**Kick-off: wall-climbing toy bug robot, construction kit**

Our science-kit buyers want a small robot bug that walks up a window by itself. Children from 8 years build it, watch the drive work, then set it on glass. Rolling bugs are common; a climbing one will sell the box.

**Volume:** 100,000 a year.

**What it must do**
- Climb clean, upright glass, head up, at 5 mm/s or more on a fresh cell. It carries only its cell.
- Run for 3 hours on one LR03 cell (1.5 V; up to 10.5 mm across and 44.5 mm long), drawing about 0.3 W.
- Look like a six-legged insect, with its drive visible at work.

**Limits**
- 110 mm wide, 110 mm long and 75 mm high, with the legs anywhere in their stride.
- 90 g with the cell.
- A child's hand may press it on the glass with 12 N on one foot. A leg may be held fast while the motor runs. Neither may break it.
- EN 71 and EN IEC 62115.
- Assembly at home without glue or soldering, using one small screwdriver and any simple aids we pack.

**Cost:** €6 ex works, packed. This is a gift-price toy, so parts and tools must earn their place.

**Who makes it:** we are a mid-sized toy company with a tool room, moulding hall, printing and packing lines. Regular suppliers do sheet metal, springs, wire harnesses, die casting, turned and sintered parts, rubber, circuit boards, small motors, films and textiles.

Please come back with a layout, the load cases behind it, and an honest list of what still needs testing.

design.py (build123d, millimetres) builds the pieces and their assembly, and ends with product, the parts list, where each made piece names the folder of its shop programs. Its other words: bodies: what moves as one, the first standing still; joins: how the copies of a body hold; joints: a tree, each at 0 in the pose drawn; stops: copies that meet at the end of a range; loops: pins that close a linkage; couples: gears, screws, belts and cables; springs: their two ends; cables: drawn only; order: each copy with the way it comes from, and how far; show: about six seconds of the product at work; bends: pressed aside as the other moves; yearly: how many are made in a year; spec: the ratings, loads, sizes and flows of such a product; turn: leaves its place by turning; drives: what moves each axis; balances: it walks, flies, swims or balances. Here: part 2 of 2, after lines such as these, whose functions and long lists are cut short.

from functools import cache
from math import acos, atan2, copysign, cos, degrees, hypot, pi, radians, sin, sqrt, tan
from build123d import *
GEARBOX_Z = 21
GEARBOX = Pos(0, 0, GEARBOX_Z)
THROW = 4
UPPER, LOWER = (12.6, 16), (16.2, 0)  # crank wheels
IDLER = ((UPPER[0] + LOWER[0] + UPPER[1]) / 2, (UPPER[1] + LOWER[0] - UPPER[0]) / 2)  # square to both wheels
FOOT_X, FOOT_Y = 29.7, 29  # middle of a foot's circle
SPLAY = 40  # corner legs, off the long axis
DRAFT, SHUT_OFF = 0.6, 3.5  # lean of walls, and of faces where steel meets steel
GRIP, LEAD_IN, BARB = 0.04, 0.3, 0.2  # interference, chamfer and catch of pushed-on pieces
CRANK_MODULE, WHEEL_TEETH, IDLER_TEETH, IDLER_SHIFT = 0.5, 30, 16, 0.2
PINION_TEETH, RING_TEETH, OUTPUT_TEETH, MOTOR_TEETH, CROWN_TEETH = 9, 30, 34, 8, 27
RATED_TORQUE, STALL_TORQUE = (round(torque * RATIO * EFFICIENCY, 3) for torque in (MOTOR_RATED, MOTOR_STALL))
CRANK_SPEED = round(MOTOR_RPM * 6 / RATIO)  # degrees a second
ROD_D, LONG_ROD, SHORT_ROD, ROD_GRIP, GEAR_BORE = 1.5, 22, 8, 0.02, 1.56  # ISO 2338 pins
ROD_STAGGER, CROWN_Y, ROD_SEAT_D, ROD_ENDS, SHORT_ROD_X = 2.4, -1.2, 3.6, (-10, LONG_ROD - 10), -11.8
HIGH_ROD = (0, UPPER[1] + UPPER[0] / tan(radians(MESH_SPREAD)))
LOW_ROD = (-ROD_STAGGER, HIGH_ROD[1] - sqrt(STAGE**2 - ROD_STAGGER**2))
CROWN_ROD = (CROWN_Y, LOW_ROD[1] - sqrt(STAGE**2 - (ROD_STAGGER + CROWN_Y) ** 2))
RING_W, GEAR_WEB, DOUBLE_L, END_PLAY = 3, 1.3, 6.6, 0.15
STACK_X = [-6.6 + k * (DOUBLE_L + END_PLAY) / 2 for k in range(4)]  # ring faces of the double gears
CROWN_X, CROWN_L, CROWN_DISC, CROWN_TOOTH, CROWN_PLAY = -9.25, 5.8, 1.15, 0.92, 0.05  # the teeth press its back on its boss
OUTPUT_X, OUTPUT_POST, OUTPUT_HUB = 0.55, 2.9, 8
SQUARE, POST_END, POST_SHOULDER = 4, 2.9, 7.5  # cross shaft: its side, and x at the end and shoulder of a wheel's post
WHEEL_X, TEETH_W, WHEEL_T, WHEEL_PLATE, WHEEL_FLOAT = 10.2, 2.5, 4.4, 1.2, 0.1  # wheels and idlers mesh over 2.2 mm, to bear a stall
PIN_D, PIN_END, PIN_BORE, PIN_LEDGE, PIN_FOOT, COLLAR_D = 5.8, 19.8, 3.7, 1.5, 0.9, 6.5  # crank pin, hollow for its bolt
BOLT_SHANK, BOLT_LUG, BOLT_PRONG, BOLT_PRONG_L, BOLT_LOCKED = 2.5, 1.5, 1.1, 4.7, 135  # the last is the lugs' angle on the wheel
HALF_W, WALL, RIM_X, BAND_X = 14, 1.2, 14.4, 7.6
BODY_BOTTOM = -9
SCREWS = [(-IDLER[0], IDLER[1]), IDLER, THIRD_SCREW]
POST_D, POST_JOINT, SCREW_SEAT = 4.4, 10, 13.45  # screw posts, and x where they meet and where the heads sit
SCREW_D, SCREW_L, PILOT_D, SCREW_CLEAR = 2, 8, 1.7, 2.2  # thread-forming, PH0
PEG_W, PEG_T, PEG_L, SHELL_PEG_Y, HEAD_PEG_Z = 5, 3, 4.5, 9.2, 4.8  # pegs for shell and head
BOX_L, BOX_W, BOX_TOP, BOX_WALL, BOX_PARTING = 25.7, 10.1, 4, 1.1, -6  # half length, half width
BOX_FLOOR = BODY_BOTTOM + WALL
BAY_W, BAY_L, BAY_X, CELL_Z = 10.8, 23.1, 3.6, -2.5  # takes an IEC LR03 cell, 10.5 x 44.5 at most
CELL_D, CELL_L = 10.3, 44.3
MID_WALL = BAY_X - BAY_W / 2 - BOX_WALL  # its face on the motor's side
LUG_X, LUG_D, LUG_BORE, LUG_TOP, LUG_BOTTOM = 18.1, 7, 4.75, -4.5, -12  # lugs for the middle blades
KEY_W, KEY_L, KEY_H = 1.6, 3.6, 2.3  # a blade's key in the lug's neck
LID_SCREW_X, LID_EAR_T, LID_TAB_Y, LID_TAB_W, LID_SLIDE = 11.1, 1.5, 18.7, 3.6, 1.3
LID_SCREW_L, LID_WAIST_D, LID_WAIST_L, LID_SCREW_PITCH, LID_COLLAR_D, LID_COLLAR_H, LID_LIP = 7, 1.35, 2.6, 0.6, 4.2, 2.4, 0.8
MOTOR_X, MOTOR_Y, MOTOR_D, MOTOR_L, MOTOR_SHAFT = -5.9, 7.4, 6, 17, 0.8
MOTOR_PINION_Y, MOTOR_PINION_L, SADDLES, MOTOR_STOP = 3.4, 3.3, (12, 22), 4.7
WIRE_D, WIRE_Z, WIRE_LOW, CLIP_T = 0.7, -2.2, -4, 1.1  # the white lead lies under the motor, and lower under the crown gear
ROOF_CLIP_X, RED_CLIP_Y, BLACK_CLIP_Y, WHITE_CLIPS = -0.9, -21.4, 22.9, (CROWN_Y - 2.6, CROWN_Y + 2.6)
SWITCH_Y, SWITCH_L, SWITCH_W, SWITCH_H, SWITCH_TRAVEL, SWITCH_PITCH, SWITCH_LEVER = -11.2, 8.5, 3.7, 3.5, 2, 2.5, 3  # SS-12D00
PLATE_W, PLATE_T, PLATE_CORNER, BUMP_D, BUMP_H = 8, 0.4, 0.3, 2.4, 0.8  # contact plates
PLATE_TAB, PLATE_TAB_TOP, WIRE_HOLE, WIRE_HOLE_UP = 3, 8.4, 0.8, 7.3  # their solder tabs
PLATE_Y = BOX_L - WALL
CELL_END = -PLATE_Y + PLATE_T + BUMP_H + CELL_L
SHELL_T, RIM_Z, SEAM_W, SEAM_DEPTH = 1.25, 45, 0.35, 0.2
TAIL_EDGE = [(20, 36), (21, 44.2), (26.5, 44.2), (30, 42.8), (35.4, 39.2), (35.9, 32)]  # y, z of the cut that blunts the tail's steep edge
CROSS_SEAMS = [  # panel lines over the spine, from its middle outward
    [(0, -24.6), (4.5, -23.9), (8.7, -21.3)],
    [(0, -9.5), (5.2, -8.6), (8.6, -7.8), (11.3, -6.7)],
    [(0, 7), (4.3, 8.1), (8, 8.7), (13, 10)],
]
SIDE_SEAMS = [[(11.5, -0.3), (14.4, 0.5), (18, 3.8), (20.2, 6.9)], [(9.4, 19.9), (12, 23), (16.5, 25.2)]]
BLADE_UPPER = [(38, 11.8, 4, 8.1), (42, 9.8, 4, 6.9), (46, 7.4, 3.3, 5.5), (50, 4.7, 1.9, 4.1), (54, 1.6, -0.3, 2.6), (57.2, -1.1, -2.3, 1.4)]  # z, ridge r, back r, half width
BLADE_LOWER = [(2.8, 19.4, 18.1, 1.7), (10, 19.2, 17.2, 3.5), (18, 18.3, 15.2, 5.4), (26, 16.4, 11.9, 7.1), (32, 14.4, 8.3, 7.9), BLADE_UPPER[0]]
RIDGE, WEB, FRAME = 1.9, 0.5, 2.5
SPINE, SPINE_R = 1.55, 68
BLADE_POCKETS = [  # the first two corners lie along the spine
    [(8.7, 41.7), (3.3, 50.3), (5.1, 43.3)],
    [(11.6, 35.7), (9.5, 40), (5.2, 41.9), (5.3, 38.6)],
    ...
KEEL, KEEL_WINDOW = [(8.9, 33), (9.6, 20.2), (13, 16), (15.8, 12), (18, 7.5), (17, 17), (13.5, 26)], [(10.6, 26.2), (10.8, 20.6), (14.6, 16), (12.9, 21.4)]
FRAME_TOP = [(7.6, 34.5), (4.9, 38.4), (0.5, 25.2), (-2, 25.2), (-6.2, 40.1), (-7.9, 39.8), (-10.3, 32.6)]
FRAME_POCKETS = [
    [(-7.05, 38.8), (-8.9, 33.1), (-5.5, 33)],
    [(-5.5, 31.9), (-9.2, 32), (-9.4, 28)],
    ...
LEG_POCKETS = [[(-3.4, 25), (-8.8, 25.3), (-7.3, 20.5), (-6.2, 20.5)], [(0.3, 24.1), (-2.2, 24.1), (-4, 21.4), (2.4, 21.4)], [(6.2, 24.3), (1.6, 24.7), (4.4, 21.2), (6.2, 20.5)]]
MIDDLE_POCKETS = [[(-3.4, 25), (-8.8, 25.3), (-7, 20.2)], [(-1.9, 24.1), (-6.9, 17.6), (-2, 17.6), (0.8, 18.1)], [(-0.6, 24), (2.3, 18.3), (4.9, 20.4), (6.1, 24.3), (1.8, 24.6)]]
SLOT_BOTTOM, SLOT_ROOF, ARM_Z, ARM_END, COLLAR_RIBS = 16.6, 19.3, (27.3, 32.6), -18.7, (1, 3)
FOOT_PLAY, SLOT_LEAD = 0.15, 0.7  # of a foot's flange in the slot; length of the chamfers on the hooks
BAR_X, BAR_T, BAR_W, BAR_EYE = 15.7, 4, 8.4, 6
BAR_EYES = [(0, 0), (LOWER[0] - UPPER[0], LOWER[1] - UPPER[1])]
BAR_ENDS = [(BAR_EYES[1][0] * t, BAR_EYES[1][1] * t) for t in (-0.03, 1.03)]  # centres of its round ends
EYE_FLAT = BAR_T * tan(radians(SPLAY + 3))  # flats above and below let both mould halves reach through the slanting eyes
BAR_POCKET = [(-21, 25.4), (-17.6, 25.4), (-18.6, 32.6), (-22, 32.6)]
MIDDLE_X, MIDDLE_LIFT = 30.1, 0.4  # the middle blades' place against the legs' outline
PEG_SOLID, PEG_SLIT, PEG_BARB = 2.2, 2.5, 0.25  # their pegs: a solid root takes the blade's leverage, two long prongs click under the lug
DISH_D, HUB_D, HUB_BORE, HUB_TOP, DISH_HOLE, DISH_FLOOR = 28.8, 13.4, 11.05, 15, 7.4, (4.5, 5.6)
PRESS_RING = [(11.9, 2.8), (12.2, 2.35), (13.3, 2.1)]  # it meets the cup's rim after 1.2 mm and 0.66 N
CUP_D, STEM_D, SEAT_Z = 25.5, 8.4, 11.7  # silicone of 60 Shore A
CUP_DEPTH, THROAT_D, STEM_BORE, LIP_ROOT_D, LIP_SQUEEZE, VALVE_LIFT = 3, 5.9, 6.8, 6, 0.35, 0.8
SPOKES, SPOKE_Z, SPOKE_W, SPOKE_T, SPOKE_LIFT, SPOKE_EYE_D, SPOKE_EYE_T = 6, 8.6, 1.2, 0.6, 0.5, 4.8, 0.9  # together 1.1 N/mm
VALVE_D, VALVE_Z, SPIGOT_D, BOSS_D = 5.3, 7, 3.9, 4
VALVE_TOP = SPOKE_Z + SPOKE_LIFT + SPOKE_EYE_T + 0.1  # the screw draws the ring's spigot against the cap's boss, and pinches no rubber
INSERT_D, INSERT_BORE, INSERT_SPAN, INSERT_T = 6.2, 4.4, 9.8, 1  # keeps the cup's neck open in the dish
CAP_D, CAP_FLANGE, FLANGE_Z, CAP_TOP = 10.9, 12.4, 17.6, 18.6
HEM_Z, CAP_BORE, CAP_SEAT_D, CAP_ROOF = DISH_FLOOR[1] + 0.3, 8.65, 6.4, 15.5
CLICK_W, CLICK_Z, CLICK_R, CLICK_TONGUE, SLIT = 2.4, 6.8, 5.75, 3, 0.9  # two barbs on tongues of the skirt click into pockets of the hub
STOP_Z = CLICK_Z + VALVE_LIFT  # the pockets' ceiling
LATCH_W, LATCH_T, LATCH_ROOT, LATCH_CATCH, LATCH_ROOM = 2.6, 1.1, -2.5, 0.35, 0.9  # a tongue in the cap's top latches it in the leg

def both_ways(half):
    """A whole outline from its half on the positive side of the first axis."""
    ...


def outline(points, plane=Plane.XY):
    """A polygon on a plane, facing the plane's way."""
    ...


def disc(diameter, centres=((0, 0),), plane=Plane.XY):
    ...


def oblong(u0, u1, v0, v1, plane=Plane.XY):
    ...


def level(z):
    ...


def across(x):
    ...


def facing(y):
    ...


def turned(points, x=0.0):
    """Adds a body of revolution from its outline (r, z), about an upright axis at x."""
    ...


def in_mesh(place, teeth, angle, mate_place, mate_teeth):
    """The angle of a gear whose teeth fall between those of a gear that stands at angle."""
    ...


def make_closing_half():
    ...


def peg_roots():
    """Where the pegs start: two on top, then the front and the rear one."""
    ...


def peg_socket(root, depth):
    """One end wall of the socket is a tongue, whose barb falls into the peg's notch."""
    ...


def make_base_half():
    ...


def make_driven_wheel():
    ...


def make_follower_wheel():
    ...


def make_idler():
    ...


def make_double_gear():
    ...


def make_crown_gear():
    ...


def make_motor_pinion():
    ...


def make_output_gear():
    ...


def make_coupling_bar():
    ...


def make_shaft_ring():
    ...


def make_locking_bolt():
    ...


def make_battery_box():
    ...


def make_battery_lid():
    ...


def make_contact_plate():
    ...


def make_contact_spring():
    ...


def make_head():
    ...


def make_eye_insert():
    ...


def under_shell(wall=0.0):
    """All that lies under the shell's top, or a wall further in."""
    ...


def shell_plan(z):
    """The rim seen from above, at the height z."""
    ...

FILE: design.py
def seam(points):
    """A narrow band along a panel line, seen from above."""
    with BuildSketch(level(40)) as band:
        with BuildLine():
            path = Spline(*points, mode=Mode.PRIVATE)
            sides = [Spline(*[path @ (k / 12) + (path % (k / 12)).cross(Vector(0, 0, way * SEAM_W / 2)) for k in range(13)]) for way in (-1, 1)]
            for end in (0, 1):
                Line(sides[0] @ end, sides[1] @ end)
        make_face()
    return band.sketch


def shell_sockets():
    with BuildPart() as sockets:
        for root in peg_roots()[:2]:
            mouth = Plane(GEARBOX * root.location)
            with BuildSketch(mouth):
                RectangleRounded(PEG_T + 2 * WALL, PEG_W + 2 * WALL, WALL)
            extrude(amount=12, taper=-DRAFT)
            peg_socket(mouth, 12)
    return sockets.part


@cache
def shell_blank():
    """The shell's top with its panel lines, solid below."""
    lines = [[(-x, y) for x, y in half[:0:-1]] + half for half in CROSS_SEAMS] + [[(way * x, y) for x, y in line] for line in SIDE_SEAMS for way in (-1, 1)]
    with BuildPart() as grooves:
        for line in lines:
            extrude(seam(line), 25, dir=(0, 0, 1))
        add(under_shell(SEAM_DEPTH), mode=Mode.SUBTRACT)
    with BuildPart() as blank:
        loft([shell_plan(z) for z in (30, 62)], ruled=True)
        add(under_shell(), mode=Mode.INTERSECT)
        add(grooves.part, mode=Mode.SUBTRACT)
    return blank.part


@cache
def shell_room():
    with BuildPart() as room:
        add(under_shell(SHELL_T))
        loft([outline(both_ways([(22.5, 30), (21, z)]), facing(y)) for y, z in TAIL_EDGE], ruled=True)
        add(shell_sockets(), mode=Mode.SUBTRACT)
    return room.part


def make_shell():
    with BuildPart() as shell:
        add(shell_blank())
        add(shell_room(), mode=Mode.SUBTRACT)
    return shell.part


# ---- Legs: x is r, and the mould opens along y
def blade_section(z, ridge, back, half):
    """A leaf's section: a narrow spine outside, bulging cheeks, and a wide back."""
    crest, spine, land = min(RIDGE, half * 0.75), min(SPINE, (ridge - back) * 0.42), min(0.9, (ridge - back) * 0.36)
    edges = []
    for way in (-1, 1):
        top, side = Vector(ridge - spine, way * crest, z), Vector(back + land, way * half, z)
        bulge = (top + side) / 2 + (side - top).cross(Vector(0, 0, way * 0.04))
        edges.append(Edge.make_three_point_arc(top, bulge, side))
        for corners in ([(ridge, 0, z), (ridge - 0.08 * crest, way * crest * 0.8, z), top], [side, (back + 0.05, way * (half - 0.3), z), (back - 0.03 * half, 0, z)]):
            edges += [Edge.make_line(a, b) for a, b in zip(corners, corners[1:])]
    return Wire(edges)


def blade_tip(rows):
    return Solid.make_loft([blade_section(*row) for row in rows])


def pockets(shapes, web=WEB):
    for points in shapes:
        for way in (-1, 1):
            extrude(outline(points, facing(way * web)), -way * FRAME, taper=-1, mode=Mode.SUBTRACT)


def blade_pocket(points, way):
    with BuildSketch(facing(way * WEB)) as pocket:
        with BuildLine():
            RadiusArc(points[0], points[1], -SPINE_R)
            Polyline(*points[1:], points[0])
        make_face()
    return pocket.sketch


def blade_pockets():
    for points in BLADE_POCKETS:
        for way in (-1, 1):
            extrude(blade_pocket(points, way), -way * BLADE_UPPER[0][3], taper=-DRAFT, mode=Mode.SUBTRACT)


def plate(points, half):
    extrude(outline(points, Plane.XZ), half, both=True, taper=DRAFT)


@cache
def blade():
    with BuildPart() as leaf:
        add(blade_tip(BLADE_LOWER))
        add(blade_tip(BLADE_UPPER))
        plate(KEEL, FRAME - 0.6)
        pockets([KEEL_WINDOW], web=0)
    return leaf.part


def bar_plane(x):
    """A plane square to the crank pins, in the rear leg's coordinates, with its origin on the upper pin."""
    turn = Rot(0, 0, SPLAY - 90) * Pos(x - FOOT_X, UPPER[0] - FOOT_Y, GEARBOX_Z + UPPER[1])
    return Plane(turn * Plane.YZ.location)


def foot_collar():
    """The collar over the foot; its four ribs bear on the cap."""
    r, top, tip = CAP_D / 2, SLOT_ROOF + 1.6, CAP_TOP + FOOT_PLAY
    ribs = [(u + du, z) for u in COLLAR_RIBS for du, z in ((-0.55, SLOT_ROOF), (-0.45, tip), (0.45, tip), (0.55, SLOT_ROOF))]
    with BuildPart() as collar:
        plate(both_ways([*ribs, (r + 1, SLOT_ROOF), (r + 1, top)]), r + 0.1)
        revolve(outline([(0, FLANGE_Z), (r, FLANGE_Z), (r, SLOT_ROOF + 0.3), (r - 1, top + 0.1), (0, top + 0.1)], Plane.XZ), Axis.Z, mode=Mode.INTERSECT)
    return collar.part


def foot_slot(y, wider):
    """The T-slot for a foot's flange at y, opened out by wider."""
    hook, slot = (diameter / 2 + FOOT_PLAY / 2 + wider / 2 for diameter in (CAP_D, CAP_FLANGE))
    return outline(both_ways([(hook, SLOT_BOTTOM - 1), (hook, FLANGE_Z - wider), (slot, FLANGE_Z - wider), (slot, SLOT_ROOF)]), facing(y))


@cache
def make_leg():
    with BuildPart() as leg:
        plate([*FRAME_TOP, (ARM_END, ARM_Z[1]), (ARM_END, ARM_Z[0]), (-10.6, ARM_Z[0]), (-7.3, SLOT_BOTTOM), (7.3, SLOT_BOTTOM)], FRAME)
        pockets(FRAME_POCKETS + LEG_POCKETS)
        for z in (ARM_Z[0] + 1.1, ARM_Z[1] - 2.1):
            extrude(oblong(-12.5, -11.1, z, z + 1, facing(WEB)), -FRAME, mode=Mode.SUBTRACT)
            extrude(oblong(-15, -11.1, z, z + 1, facing(-WEB)), FRAME, mode=Mode.SUBTRACT)
        add(blade())
        blade_pockets()
        loft([foot_slot(y, wider) for y, wider in ((-FRAME, LEAD_IN), (SLOT_LEAD - FRAME, 0), (FRAME - SLOT_LEAD, 0), (FRAME, LEAD_IN))], ruled=True, mode=Mode.SUBTRACT)
        add(foot_collar())
        with BuildSketch(bar_plane(BAR_X)):  # the bar that rides on both crank pins
            SlotCenterPoint((BAR_EYES[1][0] / 2, BAR_EYES[1][1] / 2), BAR_ENDS[0], BAR_W)
            with Locations(*BAR_EYES):
                Circle(BAR_EYE / 2, mode=Mode.SUBTRACT)
                Rectangle(EYE_FLAT, BAR_EYE + 0.02, mode=Mode.SUBTRACT)
        extrude(amount=BAR_T)
        extrude(outline(BAR_POCKET, facing(-0.8)), -8, taper=-1, mode=Mode.SUBTRACT)  # cores out the bar between its eyes
    return leg.part


def make_opposite_leg():
    with BuildPart() as leg:
        add(make_leg())
        mirror(about=Plane.XZ, mode=Mode.REPLACE)
    return leg.part


def make_middle_blade():
    seat, under = (GEARBOX_Z + z - MIDDLE_LIFT for z in (LUG_TOP, LUG_BOTTOM - 0.05))
    peg, r = LUG_X - MIDDLE_X, LUG_BORE / 2 - 0.03
    barb, tip, heel = LUG_BORE / 2 + PEG_BARB, under - 1.3, peg - KEY_L + 0.1
    with BuildPart() as leg:
        plate([*FRAME_TOP, (-10.6, ARM_Z[0]), (-8.3, seat + 3.6), (heel, seat + 3.6), (heel, seat), (-7.5, seat), (2.4, seat + 0.4), (6, 19.6), (7.5, 25)], FRAME)
        pockets(FRAME_POCKETS + MIDDLE_POCKETS)
        add(blade())
        blade_pockets()
        extrude(oblong(heel, peg, seat - KEY_H + 0.1, seat + 0.1, Plane.XZ), KEY_W / 2 - 0.05, both=True)  # key against turning
        turned([(0, tip), (r - LEAD_IN, tip), (r, under - 0.5), (r + (seat - under) * tan(radians(DRAFT)), seat + 0.1), (0, seat + 0.1)], peg)
        barbs = outline([(peg + u, z) for u, z in ((0, tip), (r - LEAD_IN, tip), (barb, under - 0.35), (barb, under - 0.1), (r - 0.1, under + 0.05), (0, under + 0.05))], Plane.XZ)
        add(revolve(barbs, Axis((peg, 0, 0), (0, 0, 1)), mode=Mode.PRIVATE) & extrude(oblong(peg - 3, peg + 3, -1, 1), seat, mode=Mode.PRIVATE))
        with BuildSketch(Plane.XZ):
            with Locations((peg, seat - PEG_SOLID)):
                RectangleRounded(PEG_SLIT, seat - tip, 0.8, align=(Align.CENTER, Align.MAX))
        extrude(amount=FRAME, both=True, mode=Mode.SUBTRACT)
    return leg.part


# ---- Feet, each about the foot's axis, at its height over the floor
def stop_keyways():
    """The hub's pockets for the cap's barbs, cored through the floor."""
    half = CLICK_W / 2 + 0.15
    wider, deeper = ((STOP_Z - DISH_FLOOR[0]) * tan(radians(angle)) for angle in (SHUT_OFF, DRAFT))
    with BuildPart() as keyways:
        for way in (-1, 1):
            loft([oblong(-half - w, half + w, way * (CLICK_R - 0.9 - w), way * (CLICK_R + 0.1 + d), level(z)) for z, w, d in ((STOP_Z, 0, 0), (DISH_FLOOR[0], wider, deeper))], ruled=True)
    return keyways.part


def make_foot_dish():
    rim, hub, bore, lean = DISH_D / 2, HUB_D / 2, HUB_BORE / 2, tan(radians(DRAFT))
    low, high = DISH_FLOOR
    underside = [(DISH_HOLE / 2, low), (hub - 0.6, low), *PRESS_RING]
    edge = [(rim - 1.1, 1.9), (rim - 0.2, 1.9), (rim, 2.2), (rim, 2.8), (rim - 0.7, 3.5)]
    outside = [(hub + 0.5, high - 0.1), (hub + 0.1, high + 0.3), (hub, HUB_TOP - 0.2), (hub - 0.2, HUB_TOP)]
    inside = [(bore + LEAD_IN, HUB_TOP), (bore, HUB_TOP - LEAD_IN), (bore - (HUB_TOP - high) * lean, high), (DISH_HOLE / 2, high)]
    with BuildPart() as dish:
        turned(underside + edge + outside + inside)
        extrude(oblong(-bore - 0.25, bore + 0.25, -0.8, 0.8, level(HUB_TOP)), high - HUB_TOP, taper=DRAFT, mode=Mode.SUBTRACT)  # two air grooves
        add(stop_keyways(), mode=Mode.SUBTRACT)
        rib = extrude(outline([(hub - 0.4, low + 0.2), (hub + 0.4, low - 0.5), (rim - 2, 2.5), (rim - 2, 3.1)], Plane.XZ), 0.5, both=True, mode=Mode.PRIVATE)
        with PolarLocations(0, 8, 22.5):
            add(rib)
        with BuildSketch(level(2.2)):  # four raised panels that end in tabs on the rim
            with PolarLocations(0, 4):
                Polygon((9, -1.1), (rim + 0.3, -2.6), (rim + 0.3, 2.6), (9, 1.1), align=None)
        panels = extrude(amount=4, mode=Mode.PRIVATE)
        add(panels & revolve(outline([(8, 4.6), (rim - 0.9, 2.7), (rim - 0.6, 2.2), (rim + 0.2, 2.2), (rim + 0.2, 2.9), (rim - 0.6, 3.7), (8, 5.5)], Plane.XZ), Axis.Z, mode=Mode.PRIVATE))
        skin = revolve(outline([(hub - 0.05, high + 1.2), (hub + 1, high + 1.2), (hub + 1, HUB_TOP), (hub - 0.15, HUB_TOP)], Plane.XZ), Axis.Z, mode=Mode.PRIVATE)
        shield = extrude(outline(both_ways([(1.4, high + 1.3), (3, HUB_TOP + 0.1)]), across(4)), 4, mode=Mode.PRIVATE) & skin
        with PolarLocations(0, 2, 90):  # shallow shields on the hub
            add(shield, mode=Mode.SUBTRACT)
        with BuildSketch(level(HUB_TOP - 0.2)):  # a nub at each upper corner of the shields
            with GridLocations(6, 2 * sqrt((hub - 0.55) ** 2 - 3**2), 2, 2):
                Circle(0.3)
        extrude(amount=0.5)
    return dish.part


def make_suction_cup():
    rim, stem, bore, throat, neck, root = (diameter / 2 for diameter in (CUP_D, STEM_D, STEM_BORE, THROAT_D, DISH_HOLE, LIP_ROOT_D))
    (low, high), lip, shoulder = DISH_FLOOR, SEAT_Z + LIP_SQUEEZE, SEAT_Z - 1.2
    with BuildPart() as cup:
        with BuildSketch(Plane.XZ):
            with BuildLine():
                ThreePointArc((5, CUP_DEPTH), (8.5, 1.65), (rim - 0.4, 0))
                Polyline((rim - 0.4, 0), (rim, 0), (rim, 0.9))
                ThreePointArc((rim, 0.9), (9.5, 2.45), (6.4, 3.75))
                Polyline((6.4, 3.75), (5.4, 4.1), (4.4, low), (neck, low), (neck, high), (stem, high), (stem, shoulder), (root + 0.5, shoulder + 0.4))
                Polyline((root + 0.5, shoulder + 0.4), (root + 0.5, lip - 0.75), (stem - 0.05, lip - 0.3), (stem - 0.1, lip), (stem - 0.3, lip), (root, lip - 0.6))  # the valve's lip, drawn free: into the cap's seat
                Polyline((root, lip - 0.6), (root, shoulder), (bore, shoulder - 0.4), (bore, high + 0.8), (throat, high + 0.4), (throat, CUP_DEPTH), (5, CUP_DEPTH))
            make_face()
        revolve(axis=Axis.Z)
        with BuildSketch(level(SPOKE_Z)):  # the spokes and their eye, drawn free: into the valve ring
            with PolarLocations(0, SPOKES):
                Rectangle(bore + 0.2, SPOKE_W, align=(Align.MIN, Align.CENTER))
        extrude(amount=SPOKE_T)
        extrude(disc(SPOKE_EYE_D, plane=level(SPOKE_Z)), SPOKE_EYE_T)
        extrude(disc(SPIGOT_D - 0.1, plane=level(SPOKE_Z)), SPOKE_EYE_T, mode=Mode.SUBTRACT)  # grips the ring until the screw is in
    return cup.part


def make_valve_ring():
    bore, spigot, land = SCREW_D / 2 + 0.05, SPIGOT_D / 2, SPOKE_Z + SPOKE_LIFT
    outside = [(VALVE_D / 2, VALVE_Z), (VALVE_D / 2, land - 0.7), (SPOKE_EYE_D / 2 - 0.05, land), (spigot, land), (spigot, VALVE_TOP - 0.25), (spigot - 0.2, VALVE_TOP)]
    with BuildPart() as ring:
        turned([(bore + 0.05, VALVE_Z), *outside, (bore, VALVE_TOP)])
    return ring.part


def make_foot_insert():
    bore, ring, foot_z, top = INSERT_BORE / 2, INSERT_D / 2, CUP_DEPTH - INSERT_T, DISH_FLOOR[1] + 0.2
    with BuildPart() as insert:
        turned([(bore, foot_z), (ring, foot_z), (ring, top - LEAD_IN), (ring - 0.15, top), (bore - 0.05, top)])
        with BuildSketch(level(foot_z)):  # three arms stop it under the cup's ceiling
            with PolarLocations((ring + INSERT_SPAN / 2 - 0.5) / 2, 3):
                Rectangle(INSERT_SPAN / 2 - ring + 0.5, 1.2)
        extrude(amount=INSERT_T)
    return insert.part


def latch_room():
    """The tunnel into which the cap's latch dips."""
    with BuildPart() as room:
        extrude(oblong(-LATCH_W / 2 - SLIT, LATCH_W / 2 + SLIT, CAP_TOP - LATCH_T - LATCH_ROOM, CAP_TOP - LATCH_T, facing(LATCH_ROOT)), LATCH_ROOT - CAP_FLANGE, taper=-DRAFT)
    return room.part


def make_foot_cap():
    skirt, bore, seat, flange, boss, pilot = (diameter / 2 for diameter in (CAP_D, CAP_BORE, CAP_SEAT_D, CAP_FLANGE, BOSS_D, PILOT_D))
    lean, catch = tan(radians(DRAFT)), CAP_TOP + FOOT_PLAY + LATCH_CATCH
    hem = skirt - (FLANGE_Z - HEM_Z) * lean
    outside = [(0, CAP_TOP), (flange, CAP_TOP), (flange, FLANGE_Z), (skirt, FLANGE_Z), (hem, HEM_Z + 0.2), (hem - 0.15, HEM_Z)]
    inside = [(bore + 0.25, HEM_Z), (bore + (SEAT_Z - HEM_Z) * lean, HEM_Z + LEAD_IN), (bore, SEAT_Z), (seat, SEAT_Z), (seat - 0.05, CAP_ROOF), (boss + 0.06, CAP_ROOF), (boss, VALVE_TOP)]
    with BuildPart() as cap:
        turned(outside + inside + [(pilot + 0.2, VALVE_TOP), (pilot, VALVE_TOP + LEAD_IN), (pilot - 0.06, CAP_ROOF), (0, CAP_ROOF)])
        barbs = revolve(outline([(hem - 0.3, HEM_Z), (hem - 0.1, HEM_Z), (CLICK_R, CLICK_Z - 0.15), (CLICK_R, CLICK_Z), (hem - 0.3, CLICK_Z)], Plane.XZ), Axis.Z, mode=Mode.PRIVATE)
        add(barbs & extrude(oblong(-CLICK_W / 2, CLICK_W / 2, -flange, flange), CLICK_Z, mode=Mode.PRIVATE))
        for way in (-1, 1):
            for end in (-1, 1):  # slits free the barbs' tongues, and let air to the lip
                extrude(oblong(way * CLICK_TONGUE / 2, way * (CLICK_TONGUE / 2 + SLIT), end * (seat + 0.1), end * flange, level(SEAT_Z - 0.3)), HEM_Z - SEAT_Z, taper=-DRAFT, mode=Mode.SUBTRACT)
            extrude(oblong(way * LATCH_W / 2, way * (LATCH_W / 2 + SLIT), LATCH_ROOT, flange, level(CAP_TOP)), -LATCH_T - 0.1, mode=Mode.SUBTRACT)
            extrude(oblong(way * (COLLAR_RIBS[1] + 0.65), way * (COLLAR_RIBS[1] + 1.55), -3.5, 3.5, level(CAP_TOP)), 0.5)  # rails beside the collar's ribs
        add(latch_room(), mode=Mode.SUBTRACT)
        # It slides into the leg toward +y: the latch dips under the collar's ribs and rises behind them, as a stop meets them
        nose = [(skirt + 0.05, FLANGE_Z), (flange + 0.2, FLANGE_Z), (flange + 0.2, CAP_TOP), (skirt + 0.2, catch), (skirt + 0.05, catch)]
        extrude(outline(nose, Plane.YZ), LATCH_W / 2, both=True)
        extrude(oblong(-1.5, 1.5, -skirt - 1.1, -skirt - 0.05, level(FLANGE_Z)), SLOT_ROOF + 0.3 - FLANGE_Z)
    return cap.part


# ---- Bought parts
def pan_head_screw(shank):
    """shank: its outline from the tip up to the head."""
    with BuildPart() as screw:
        turned([*shank, (1.9, 0), (1.9, 0.96), (1.3, 1.66), (0, 1.66)])
        with BuildSketch(level(1.66)):
            Rectangle(2, 0.45)
            Rectangle(0.45, 2)
        extrude(amount=-0.9, mode=Mode.SUBTRACT)
    return screw.part


def make_screw():
    r = SCREW_D / 2
    return pan_head_screw([(0, -SCREW_L), (0.2, -SCREW_L), (r, 1.6 - SCREW_L), (r, 0)])

def make_lid_screw():
    r, waist = SCREW_D / 2, LID_WAIST_D / 2
    return pan_head_screw([(0, -LID_SCREW_L), (r - LEAD_IN, -LID_SCREW_L), (r, 0.4 - LID_SCREW_L), (r, -LID_WAIST_L), (waist, -LID_WAIST_L), (waist, 0)])


def make_long_rod(length=LONG_ROD):
    with BuildPart() as rod:
        extrude(disc(ROD_D), length)
        chamfer(rod.edges().filter_by(GeomType.CIRCLE), 0.15)
    return rod.part


def make_short_rod():
    return make_long_rod(SHORT_ROD)


def make_cell():
    r = CELL_D / 2
    with BuildPart() as cell:
        turned([(0, 0), (r - 0.4, 0), (r, 0.5), (r, CELL_L - 1.7), (r - 0.4, CELL_L - 1.2), (1.85, CELL_L - 1.2), (1.85, CELL_L), (0, CELL_L)])
    return cell.part


def make_motor_can():
    with BuildPart() as can:
        extrude(disc(MOTOR_D), -MOTOR_L)
        fillet(can.edges().group_by(Axis.Z)[-1], 0.2)
        extrude(disc(2.2), 0.5)
        extrude(disc(MOTOR_D - 1, plane=level(-MOTOR_L)), 0.4, mode=Mode.SUBTRACT)
        extrude(disc(MOTOR_SHAFT + 0.06, plane=level(0.5)), 1.5 - MOTOR_L, mode=Mode.SUBTRACT)
    return can.part


def make_motor_shaft():
    with BuildPart() as shaft:
        extrude(disc(MOTOR_SHAFT, plane=level(4)), -1 - MOTOR_L)
    return shaft.part


def make_switch_body():
    with BuildPart() as body:
        Box(SWITCH_L, SWITCH_W, SWITCH_H, align=(Align.CENTER, Align.CENTER, Align.MIN))
        with Locations((0, 0, SWITCH_H)):
            Box(2.2 + SWITCH_TRAVEL, 1.7, 2, mode=Mode.SUBTRACT)
        with Locations((0, 0, -1.2)), GridLocations(SWITCH_PITCH, 1, 3, 1):
            Box(0.6, 0.4, 4)
    return body.part


def make_switch_lever():
    with BuildPart() as lever:
        extrude(oblong(-SWITCH_TRAVEL / 2 - 1, 1 - SWITCH_TRAVEL / 2, -0.75, 0.75, level(SWITCH_H - 0.95)), 0.95 + SWITCH_LEVER)
    return lever.part


# ---- Places
CORNERS = {"front left": (1, -1), "rear left": (1, 1), "front right": (-1, -1), "rear right": (-1, 1)}  # side, end
ENDS = {"front": -1, "rear": 1}


def at_end(place, end):
    return end * place[0], place[1]


def point(x, place):
    return [x, place[0], GEARBOX_Z + place[1]]


def on_axis(x, place, angle=0.0, way=1):
    """A piece's z across the body, toward +x or -x."""
    return Pos(*point(x, place)) * Rot(angle, 0, 0) * Plane.YZ.location * Rot(0, 90 - 90 * way, 0)


def crank_angle(end):
    """The left pins point to the middle, the right ones away from it."""
    return 90 + 90 * end


def pin(place, side, end):
    return end * (place[0] - side * THROW), place[1]


def foot(side, end):
    return Pos(side * FOOT_X, end * (FOOT_Y - side * THROW), 0)


def leg_place(side, end):
    return foot(side, end) * Rot(0, 0, degrees(atan2(end * cos(radians(SPLAY)), side * sin(radians(SPLAY)))))


def cap_place(side, end):
    """Every foot slides in from the outside of its leg."""
    return leg_place(side, end) * Rot(0, 0, 0 if side == end else 180)


if __name__ == "__main__":
    corners, ends = list(CORNERS.values()), list(ENDS.values())
    rods = [LOW_ROD, HIGH_ROD] * 2
    stack = [in_mesh(at_end(UPPER, -1), OUTPUT_TEETH, 0, HIGH_ROD, RING_TEETH)]
    for k in (3, 2, 1):
        stack.insert(0, in_mesh(rods[k], RING_TEETH, stack[0], rods[k - 1], PINION_TEETH))
    crown_angle = in_mesh(LOW_ROD, RING_TEETH, stack[0], CROWN_ROD, PINION_TEETH)
    idler_angle = {end: in_mesh(at_end(UPPER, end), WHEEL_TEETH, 0, at_end(IDLER, end), IDLER_TEETH) for end in ends}
    motor = Pos(*point(MOTOR_X, (MOTOR_Y, CROWN_ROD[1]))) * Rot(90, 0, 0)
    pinion_turn = Rot(0, 0, -(180 + crown_angle * CROWN_TEETH) / MOTOR_TEETH)
    switch = GEARBOX * Pos(MOTOR_X, SWITCH_Y, BOX_FLOOR + SWITCH_H) * Rot(0, 0, -90) * Rot(180, 0, 0)
    bay = GEARBOX * Pos(BAY_X, 0, CELL_Z)
    driven, follower, idler, double, output = make_driven_wheel(), make_follower_wheel(), make_idler(), make_double_gear(), make_output_gear()
    bar, ring, bolt, screw, long_rod, contact = make_coupling_bar(), make_shaft_ring(), make_locking_bolt(), make_screw(), make_long_rod(), make_contact_plate()
    leg, opposite, middle = make_leg(), make_opposite_leg(), make_middle_blade()
    dish, cup, valve, insert, cap = make_foot_dish(), make_suction_cup(), make_valve_ring(), make_foot_insert(), make_foot_cap()
    assembly = Compound(children=[
        GEARBOX * make_base_half(),  # Base half-1
        GEARBOX * make_closing_half(),  # Closing half-1
        *[on_axis(SCREW_SEAT, place) * screw for place in SCREWS],  # Screw
        *[foot(*c) * Pos(0, 0, VALVE_Z) * Rot(180, 0, 0) * screw for c in corners],  # Screw
        *[on_axis(ROD_ENDS[0], place) * long_rod for place in rods[:2]],  # Long rod
        on_axis(SHORT_ROD_X, CROWN_ROD) * make_short_rod(),  # Short rod-1
        on_axis(CROWN_X, CROWN_ROD, crown_angle) * make_crown_gear(),  # Crown gear-1
        *[on_axis(x, place, angle) * double for x, place, angle in zip(STACK_X, rods, stack)],  # Double gear
        *[on_axis(OUTPUT_X, at_end(UPPER, e), crank_angle(e)) * output for e in ends],  # Output gear
        *[on_axis(0, at_end(UPPER, e), crank_angle(e)) * bar for e in ends],  # Coupling bar
        *[on_axis((OUTPUT_X - POST_SHOULDER) / 2, at_end(UPPER, e), crank_angle(e)) * ring for e in ends],  # Shaft ring
        *[on_axis(s * WHEEL_X, at_end(UPPER, e), crank_angle(e), s) * driven for s, e in corners],  # Driven wheel
        *[on_axis(s * WHEEL_X, at_end(LOWER, e), crank_angle(e), s) * follower for s, e in corners],  # Follower wheel
        *[on_axis(s * (HALF_W - WALL - WHEEL_FLOAT), at_end(IDLER, e), idler_angle[e], -s) * idler for s, e in corners],  # Idler
        *[on_axis(s * PIN_END, pin(place, s, e), crank_angle(e), s) * Rot(0, 0, BOLT_LOCKED) * bolt for place in (UPPER, LOWER) for s, e in corners],  # Locking bolt
        *[leg_place(s, e) * leg for s, e in corners if s == e],  # Leg
        *[leg_place(s, e) * opposite for s, e in corners if s != e],  # Opposite leg
        *[Rot(0, 0, a) * Pos(MIDDLE_X, 0, MIDDLE_LIFT) * middle for a in (0, 180)],  # Middle blade
        *[cap_place(*c) * cap for c in corners],  # Foot cap
        *[cap_place(*c) * valve for c in corners],  # Valve ring
        *[cap_place(*c) * insert for c in corners],  # Foot insert
        *[cap_place(*c) * dish for c in corners],  # Foot dish
        *[cap_place(*c) * cup for c in corners],  # Suction cup
        GEARBOX * make_battery_box(),  # Battery box-1
        GEARBOX * make_battery_lid(),  # Battery lid-1
        GEARBOX * Pos(LID_SCREW_X, 0, BODY_BOTTOM - LID_COLLAR_H) * Rot(180, 0, 0) * make_lid_screw(),  # Lid screw-1
        *[bay * Rot(0, 0, a) * Pos(0, PLATE_Y, 0) * Rot(90, 0, 0) * contact for a in (180, 0)],  # Contact plate
        bay * Pos(0, PLATE_Y - PLATE_T, 0) * Rot(90, 0, 0) * make_contact_spring(),  # Contact spring-1
        bay * Pos(0, CELL_END, 0) * Rot(90, 0, 0) * make_cell(),  # Cell-1
        motor * make_motor_can(),  # Motor can-1
        motor * make_motor_shaft(),  # Motor shaft-1
        motor * Pos(0, 0, MOTOR_Y - MOTOR_PINION_Y - MOTOR_PINION_L) * pinion_turn * make_motor_pinion(),  # Motor pinion-1
        switch * make_switch_body(),  # Switch body-1
        switch * make_switch_lever(),  # Switch lever-1
        GEARBOX * make_head(),  # Head-1
        GEARBOX * make_eye_insert(),  # Eye insert-1
        Location() * make_shell(),  # Shell-1
    ])


def made(name, material, finish):
    return {name: {"folder": name.lower().replace(" ", "_"), "material": material, "finish": finish}}


# The blue pieces are of clear ABS: the wheel rims get cooking oil, which cracks PC.
BLUE, GREEN, GREY = ("ABS", "clear #1f8fb8 plastic"), ("ABS", "#b9d62c plastic"), ("acetal (POM)", "#7d7f80 plastic")
MOTOR = "coreless motor 6 x 17, shaft 0.8, 1.5 V, 18000 rpm"
SWITCH = "slide switch SPDT, 8.5 x 3.7, 2 mm travel, lever 3"
pieces = {
    "Screw": {"bought": f"TAPPING {SCREW_D}x{SCREW_L}"},
    "Lid screw": {
        "bought": f"captive pan-head screw for plastics {SCREW_D} x {LID_SCREW_L}, waist {LID_WAIST_D} x {LID_WAIST_L}, PH0", "material": "zinc steel", "finish": "zinc steel", "grams": 0.24,
        "threads": [{"male": True, "d": SCREW_D, "pitch": -LID_SCREW_PITCH, "from": [0, 0, -LID_WAIST_L], "to": [0, 0, -LID_SCREW_L]}],
    },
    "Long rod": {"bought": f"ISO2338 {ROD_D}x{LONG_ROD}"},
    "Short rod": {"bought": f"ISO2338 {ROD_D}x{SHORT_ROD}"},
    "Cell": {"bought": "CELL AAA", "grams": 11.5},
    "Motor can": {"bought": MOTOR, "material": "steel, nickel plated", "finish": "nickel", "grams": 2},
    "Motor shaft": {"bought": MOTOR, "material": "stainless steel", "finish": "steel", "grams": 0.1},
    "Switch body": {"bought": SWITCH, "material": "zinc steel", "finish": "zinc steel", "grams": 0.24},
    "Switch lever": {"bought": SWITCH, "material": "pom", "finish": "black plastic", "grams": 0.04},
    **made("Double gear", GREY[0], "white plastic"),
    **made("Motor pinion", GREY[0], "black plastic"),
    **made("Suction cup", "silicone", "#7cbb2a rubber"),
    **made("Contact plate", "steel DC01", "nickel"),
    **made("Contact spring", "spring steel", "nickel"),
}
for kind, names in (
    (BLUE, ["Base half", "Closing half", "Head", "Shaft ring", "Valve ring", "Foot dish", "Locking bolt", "Foot cap"]),
    (GREY, ["Driven wheel", "Follower wheel", "Idler", "Output gear", "Coupling bar", "Crown gear"]),
    (GREEN, ["Leg", "Opposite leg", "Middle blade", "Eye insert", "Foot insert", "Shell", "Battery box", "Battery lid"]),
):
    for name in names:
        pieces |= made(name, *kind)

X, Y, Z = [1, 0, 0], [0, 1, 0], [0, 0, 1]
BACK_X, BACK_Y, DOWN = [-1, 0, 0], [0, -1, 0], [0, 0, -1]
LEGS = ["Opposite leg-1", "Leg-1", "Leg-2", "Opposite leg-2"]  # in the order of CORNERS
bodies, joints, couples, loops, stops, bends, feet_steps, leg_steps = {"gearbox": ["Base half-1"]}, [], [], [], [], [], [], []
joins = [
    *[[f"Long rod-{n}", "Base half-1", "press"] for n in (1, 2)],
    ["Short rod-1", "Base half-1", "press"],
    *[[f"Contact plate-{n}", "Battery box-1", "snap"] for n in (1, 2)],
    ["Contact spring-1", "Contact plate-2", "solder"],
    ["Motor can-1", "Battery box-1", "snap"],
    ["Switch body-1", "Battery box-1", "snap"],
    ["Motor pinion-1", "Motor shaft-1", "press"],
    *[[f"Middle blade-{n}", "Battery box-1", "snap"] for n in (1, 2)],
    ["Eye insert-1", "Head-1", "press"],
    *[[copy, "Base half-1", "snap"] for copy in ("Head-1", "Shell-1")],  # tight on their pegs, with a light click, so that a hand pulls them off again
]


def hinge(name, copies, at, on="gearbox", axis=X):
    bodies[name] = copies
    joints.append({"name": name, "type": "hinge", "on": on, "moves": name, "at": at, "axis": axis})


def geared(follows, drive, ratio, *between):
    couples.append({"follows": follows, "drive": drive, "ratio": ratio, "between": list(between)})


def put(copies, way, travel, **more):
    return {"put": [copies] if isinstance(copies, str) else copies, "from": way, "travel": travel, **more}


for n, (name, end) in enumerate(ENDS.items(), 1):
    shaft = [f"{piece}-{n}" for piece in ("Output gear", "Coupling bar", "Shaft ring")]
    cranks = [f"{piece}-{k}" for piece in ("Driven wheel", "Locking bolt") for k in (n, n + 2)]
    hinge(f"{name} crank", shaft + cranks, point(0, at_end(UPPER, end)))
for k in range(4):
    hinge(f"gear {k + 1}", [f"Double gear-{k + 1}"], point(STACK_X[k] + DOUBLE_L / 2, (LOW_ROD, HIGH_ROD)[k % 2]))
hinge("crown", ["Crown gear-1"], point(CROWN_X + CROWN_L / 2, CROWN_ROD))
hinge("rotor", ["Motor shaft-1", "Motor pinion-1"], point(MOTOR_X, (MOTOR_Y, CROWN_ROD[1])), axis=Y)
geared("gear 4", "front crank", -OUTPUT_TEETH / RING_TEETH, "Double gear-4", "Output gear-1")
geared("rear crank", "gear 4", -RING_TEETH / OUTPUT_TEETH, "Output gear-2", "Double gear-4")
for k in (3, 2, 1):
    geared(f"gear {k}", f"gear {k + 1}", -RING_TEETH / PINION_TEETH, f"Double gear-{k}", f"Double gear-{k + 1}")
geared("crown", "gear 1", -RING_TEETH / PINION_TEETH, "Crown gear-1", "Double gear-1")
geared("rotor", "crown", CROWN_TEETH / MOTOR_TEETH, "Motor pinion-1", "Crown gear-1")
bodies["switch"] = ["Switch lever-1"]
joints.append({"name": "switch", "type": "slide", "on": "gearbox", "moves": "switch", "at": point(MOTOR_X, (SWITCH_Y, BOX_FLOOR)), "axis": BACK_Y, "range": [0, SWITCH_TRAVEL], "holds_by": ["Switch lever-1", "Switch body-1"]})

for n, (name, (side, end)) in enumerate(CORNERS.items(), 1):
    crank, leg_copy = name.split()[0] + " crank", LEGS[n - 1]
    dish_copy, cup_copy, valve_copy, insert_copy, cap_copy, screw_copy = f"Foot dish-{n}", f"Suction cup-{n}", f"Valve ring-{n}", f"Foot insert-{n}", f"Foot cap-{n}", f"Screw-{n + 3}"
    pins = [point(side * (BAR_X + BAR_T / 2), pin(place, side, end)) for place in (UPPER, LOWER)]
    hinge(f"{name} idler", [f"Idler-{n}"], point(side * WHEEL_X, at_end(IDLER, end)))
    hinge(f"{name} follower", [f"Follower wheel-{n}", f"Locking bolt-{n + 4}"], point(side * HALF_W, at_end(LOWER, end)))
    hinge(f"{name} leg", [leg_copy, cap_copy, valve_copy, screw_copy], pins[0], on=crank)
    geared(f"{name} idler", crank, -WHEEL_TEETH / IDLER_TEETH, f"Idler-{n}", f"Driven wheel-{n}")
    geared(f"{name} follower", f"{name} idler", -IDLER_TEETH / WHEEL_TEETH, f"Follower wheel-{n}", f"Idler-{n}")
    loops.append({"between": [f"{name} leg", f"{name} follower"], "at": pins[1], "axis": X})
    bodies[f"{name} foot"] = [dish_copy, cup_copy, insert_copy]
    hub = list(foot(side, end).position + Vector(0, 0, HUB_TOP - 2))
    joints.append({"name": f"{name} vent", "type": "slide", "on": f"{name} leg", "moves": f"{name} foot", "at": hub, "axis": DOWN, "range": [0, VALVE_LIFT], "holds_by": "load"})
    stops += [{"joint": f"{name} vent", "at": at, "between": [copy, cap_copy]} for at, copy in ((0, cup_copy), (VALVE_LIFT, dish_copy))]
    bends += [[cup_copy, valve_copy], [cup_copy, cap_copy]]
    joins += [[cup_copy, dish_copy, "snap"], [insert_copy, cup_copy, "press"], [cap_copy, dish_copy, "snap"], [cap_copy, leg_copy, "snap"]]
    joins += [[f"Locking bolt-{n}", f"Driven wheel-{n}", "snap"], [f"Locking bolt-{n + 4}", f"Follower wheel-{n}", "snap"]]
    feet_steps.append({"group": f"{name} foot", "steps": [{"put": [dish_copy]}, put(cup_copy, DOWN, 10), put(valve_copy, DOWN, 14), put(insert_copy, DOWN, 8), put(cap_copy, Z, 11), put(screw_copy, DOWN, 18)]})
    leg_steps += [put(leg_copy, [side, 0, 0], 30), *[put(f"Locking bolt-{n + 4 * k}", [side, 0, 0], 30, turn={"at": at, "axis": [side, 0, 0], "angle": -90}) for k, at in enumerate(pins)]]
    leg_steps.append(put(f"@{name} foot", [side * cos(radians(SPLAY)), -end * sin(radians(SPLAY)), 0], 20))

motor_end, motor_z = MOTOR_Y + MOTOR_L - 0.4, CROWN_ROD[1]
tab_y, tab_z, pin_z = PLATE_Y - PLATE_T / 2, CELL_Z + WIRE_HOLE_UP, BOX_FLOOR + SWITCH_H + 3.2
under_motor = [
    (SWITCH_Y, pin_z, Z), (-9, 1, Y), (-6.8, -1.3, [0, 0.3, -1]), *[(y, WIRE_LOW, Y) for y in WHITE_CLIPS], (MOTOR_Y - 1, WIRE_Z, Y),
    (25.4, WIRE_Z, Y), (28, 0.5, Z), (25.4, motor_z, BACK_Y), (motor_end, motor_z, BACK_Y),
]
steps = []  # in each half turn two feet vent and lift, while the other two take the robot on
for half_turn in range(4):
    vents = [f"{name} vent" for name, (side, end) in CORNERS.items() if (side == end) == half_turn % 2]
    for angle, swept, lift in ((25, 25, VALVE_LIFT), (50, 25, 0), (180, 130, 0)):
        steps.append({"move": {"front crank": 180 * half_turn + angle, **dict.fromkeys(vents, lift)}, "seconds": round(swept / CRANK_SPEED, 2), "steady": True})


def wire(colour, *way):
    return {"d": WIRE_D, "finish": f"{colour} plastic", "through": [["gearbox", point(x, (y, z)), heading] for x, y, z, heading in way]}


product = {
    "name": "Gravity Bug wall-climbing toy robot",
    "yearly": 100000,
    "pieces": pieces,
    "bodies": bodies,
    "joins": joins,
    "joints": joints,
    "loops": loops,
    "couples": couples,
    "stops": stops,
    "bends": bends,
    "balances": True,
    "drives": [{"joint": "front crank", "by": ["Motor can-1", "Motor shaft-1"], "rated": RATED_TORQUE, "peak": STALL_TORQUE, "speed": CRANK_SPEED, "brake": False}],
    "springs": [{"copy": "Contact spring-1", "from": ["gearbox", point(BAY_X, (PLATE_Y - PLATE_T, CELL_Z))], "to": ["gearbox", point(BAY_X, (CELL_END, CELL_Z))]}],
    # One rail: the LR03 cell, 1.5 V, 0.2 A running and 0.7 A stalled, with no fuse. It feeds the motor straight through the slide switch,
    # which is also the stop. Red: positive plate to switch. White: switch to motor, under the motor. Black: motor to the negative plate.
    # The harness comes ready soldered, and each lead is pressed into clips of the battery box before that goes into the body.
    "cables": [
        wire("red", (BAY_X, -tab_y, tab_z, Y), (ROOF_CLIP_X + 1, RED_CLIP_Y, tab_z, BACK_X), (ROOF_CLIP_X - 1, RED_CLIP_Y, tab_z, BACK_X), (MOTOR_X, -17, 3, [0, 0.8, -0.6]), (MOTOR_X, SWITCH_Y - SWITCH_PITCH, pin_z, DOWN)),
        wire("white", *[(MOTOR_X, *stop) for stop in under_motor]),
        wire(
            "black", (MOTOR_X + 1, motor_end, motor_z + 1, Y), (MOTOR_X + 1, BOX_L - 0.5, motor_z + 1.1, Y), (-2.8, BOX_L + 1.6, tab_z, X), (ROOF_CLIP_X, BOX_L - 0.5, tab_z, BACK_Y),
            (ROOF_CLIP_X, BLACK_CLIP_Y - 0.5, tab_z, BACK_Y), ((ROOF_CLIP_X + BAY_X) / 2, BLACK_CLIP_Y - 2.7, tab_z, X), (BAY_X, BLACK_CLIP_Y - 0.5, tab_z, Y), (BAY_X, tab_y, tab_z, Y),
        ),
    ],
    # The kit's two timing jigs hold the crank wheels until the halves are screwed shut, and then come off; they are left out
    "order": [
        {"group": "negative contact", "steps": [{"put": ["Contact plate-2"]}, put("Contact spring-1", BACK_Y, 6)]},
        {"group": "motor", "steps": [{"put": ["Motor can-1", "Motor shaft-1"]}, put("Motor pinion-1", BACK_Y, 6)]},
        {"group": "battery box", "steps": [{"put": ["Battery box-1"]}, put("Contact plate-1", Z, 14), put("@negative contact", Z, 14), put(["Switch body-1", "Switch lever-1"], Z, 16), put("@motor", Z, 10)]},
        *feet_steps,
        {"group": "head", "steps": [{"put": ["Head-1"]}, put("Eye insert-1", Y, 18)]},
        {"put": ["Base half-1"]},
        put(["Driven wheel-3", "Driven wheel-4"], X, 30),
        put(["Long rod-1", "Long rod-2", "Short rod-1"], X, 25),
        put("Crown gear-1", X, 25),
        *[put(f"Double gear-{n}", X, 22) for n in (1, 2, 3, 4)],
        put(["Follower wheel-3", "Follower wheel-4"], X, 30),
        put(["Idler-3", "Idler-4"], X, 25),
        put(["Shaft ring-1", "Shaft ring-2"], X, 22),
        put(["Coupling bar-1", "Coupling bar-2"], X, 25),
        put("@battery box", X, 36),
        put(["Output gear-1", "Output gear-2"], X, 28),
        put(["Idler-1", "Idler-2"], X, 22),
        put(["Driven wheel-1", "Driven wheel-2"], X, 18),
        put(["Follower wheel-1", "Follower wheel-2"], X, 15),
        put("Closing half-1", X, 24),
        put([f"Screw-{n}" for n in (1, 2, 3)], X, 18),
        put("Cell-1", DOWN, 14),
        {"put": ["Battery lid-1"], "turn": {"at": point(MID_WALL, (0, BOX_FLOOR)), "axis": Y, "angle": 6}, "path": [[LID_SLIDE, 0, 0], [0, 0, -8]]},
        put("Lid screw-1", DOWN, 8),
        *leg_steps,
        put(["Middle blade-1", "Middle blade-2"], Z, 62),
        put("@head", BACK_Y, 25),
        put("Shell-1", Z, 22),
    ],
    "show": [{"move": {"switch": SWITCH_TRAVEL}, "seconds": 0.8}, *steps, {"move": {"switch": 0}, "seconds": 0.8}],
    "spec": {
        "grams": 80,
        "size": [99, 98, 59],
        "volts": 1.5,
        "watts": 0.3,
        "run_hours": 3,
        "loads": [{"on": "Suction cup-1", "newtons": 12, "way": Z}, {"joint": "front crank", "newton_metres": STALL_TORQUE}],  # a hand presses it on the glass; a leg is held fast
        "flows": [{
            "of": "air", "bar": 0.12, "open": {"front left vent": VALVE_LIFT}, "shut": {"front left vent": 0},
            "in": list((cap_place(1, -1) * Pos(HUB_BORE / 2 + 0.1, 0, HUB_TOP - 1)).position), "out": list(foot(1, -1).position + Vector(0, 0, DISH_FLOOR[0])),
        }],
    },
}
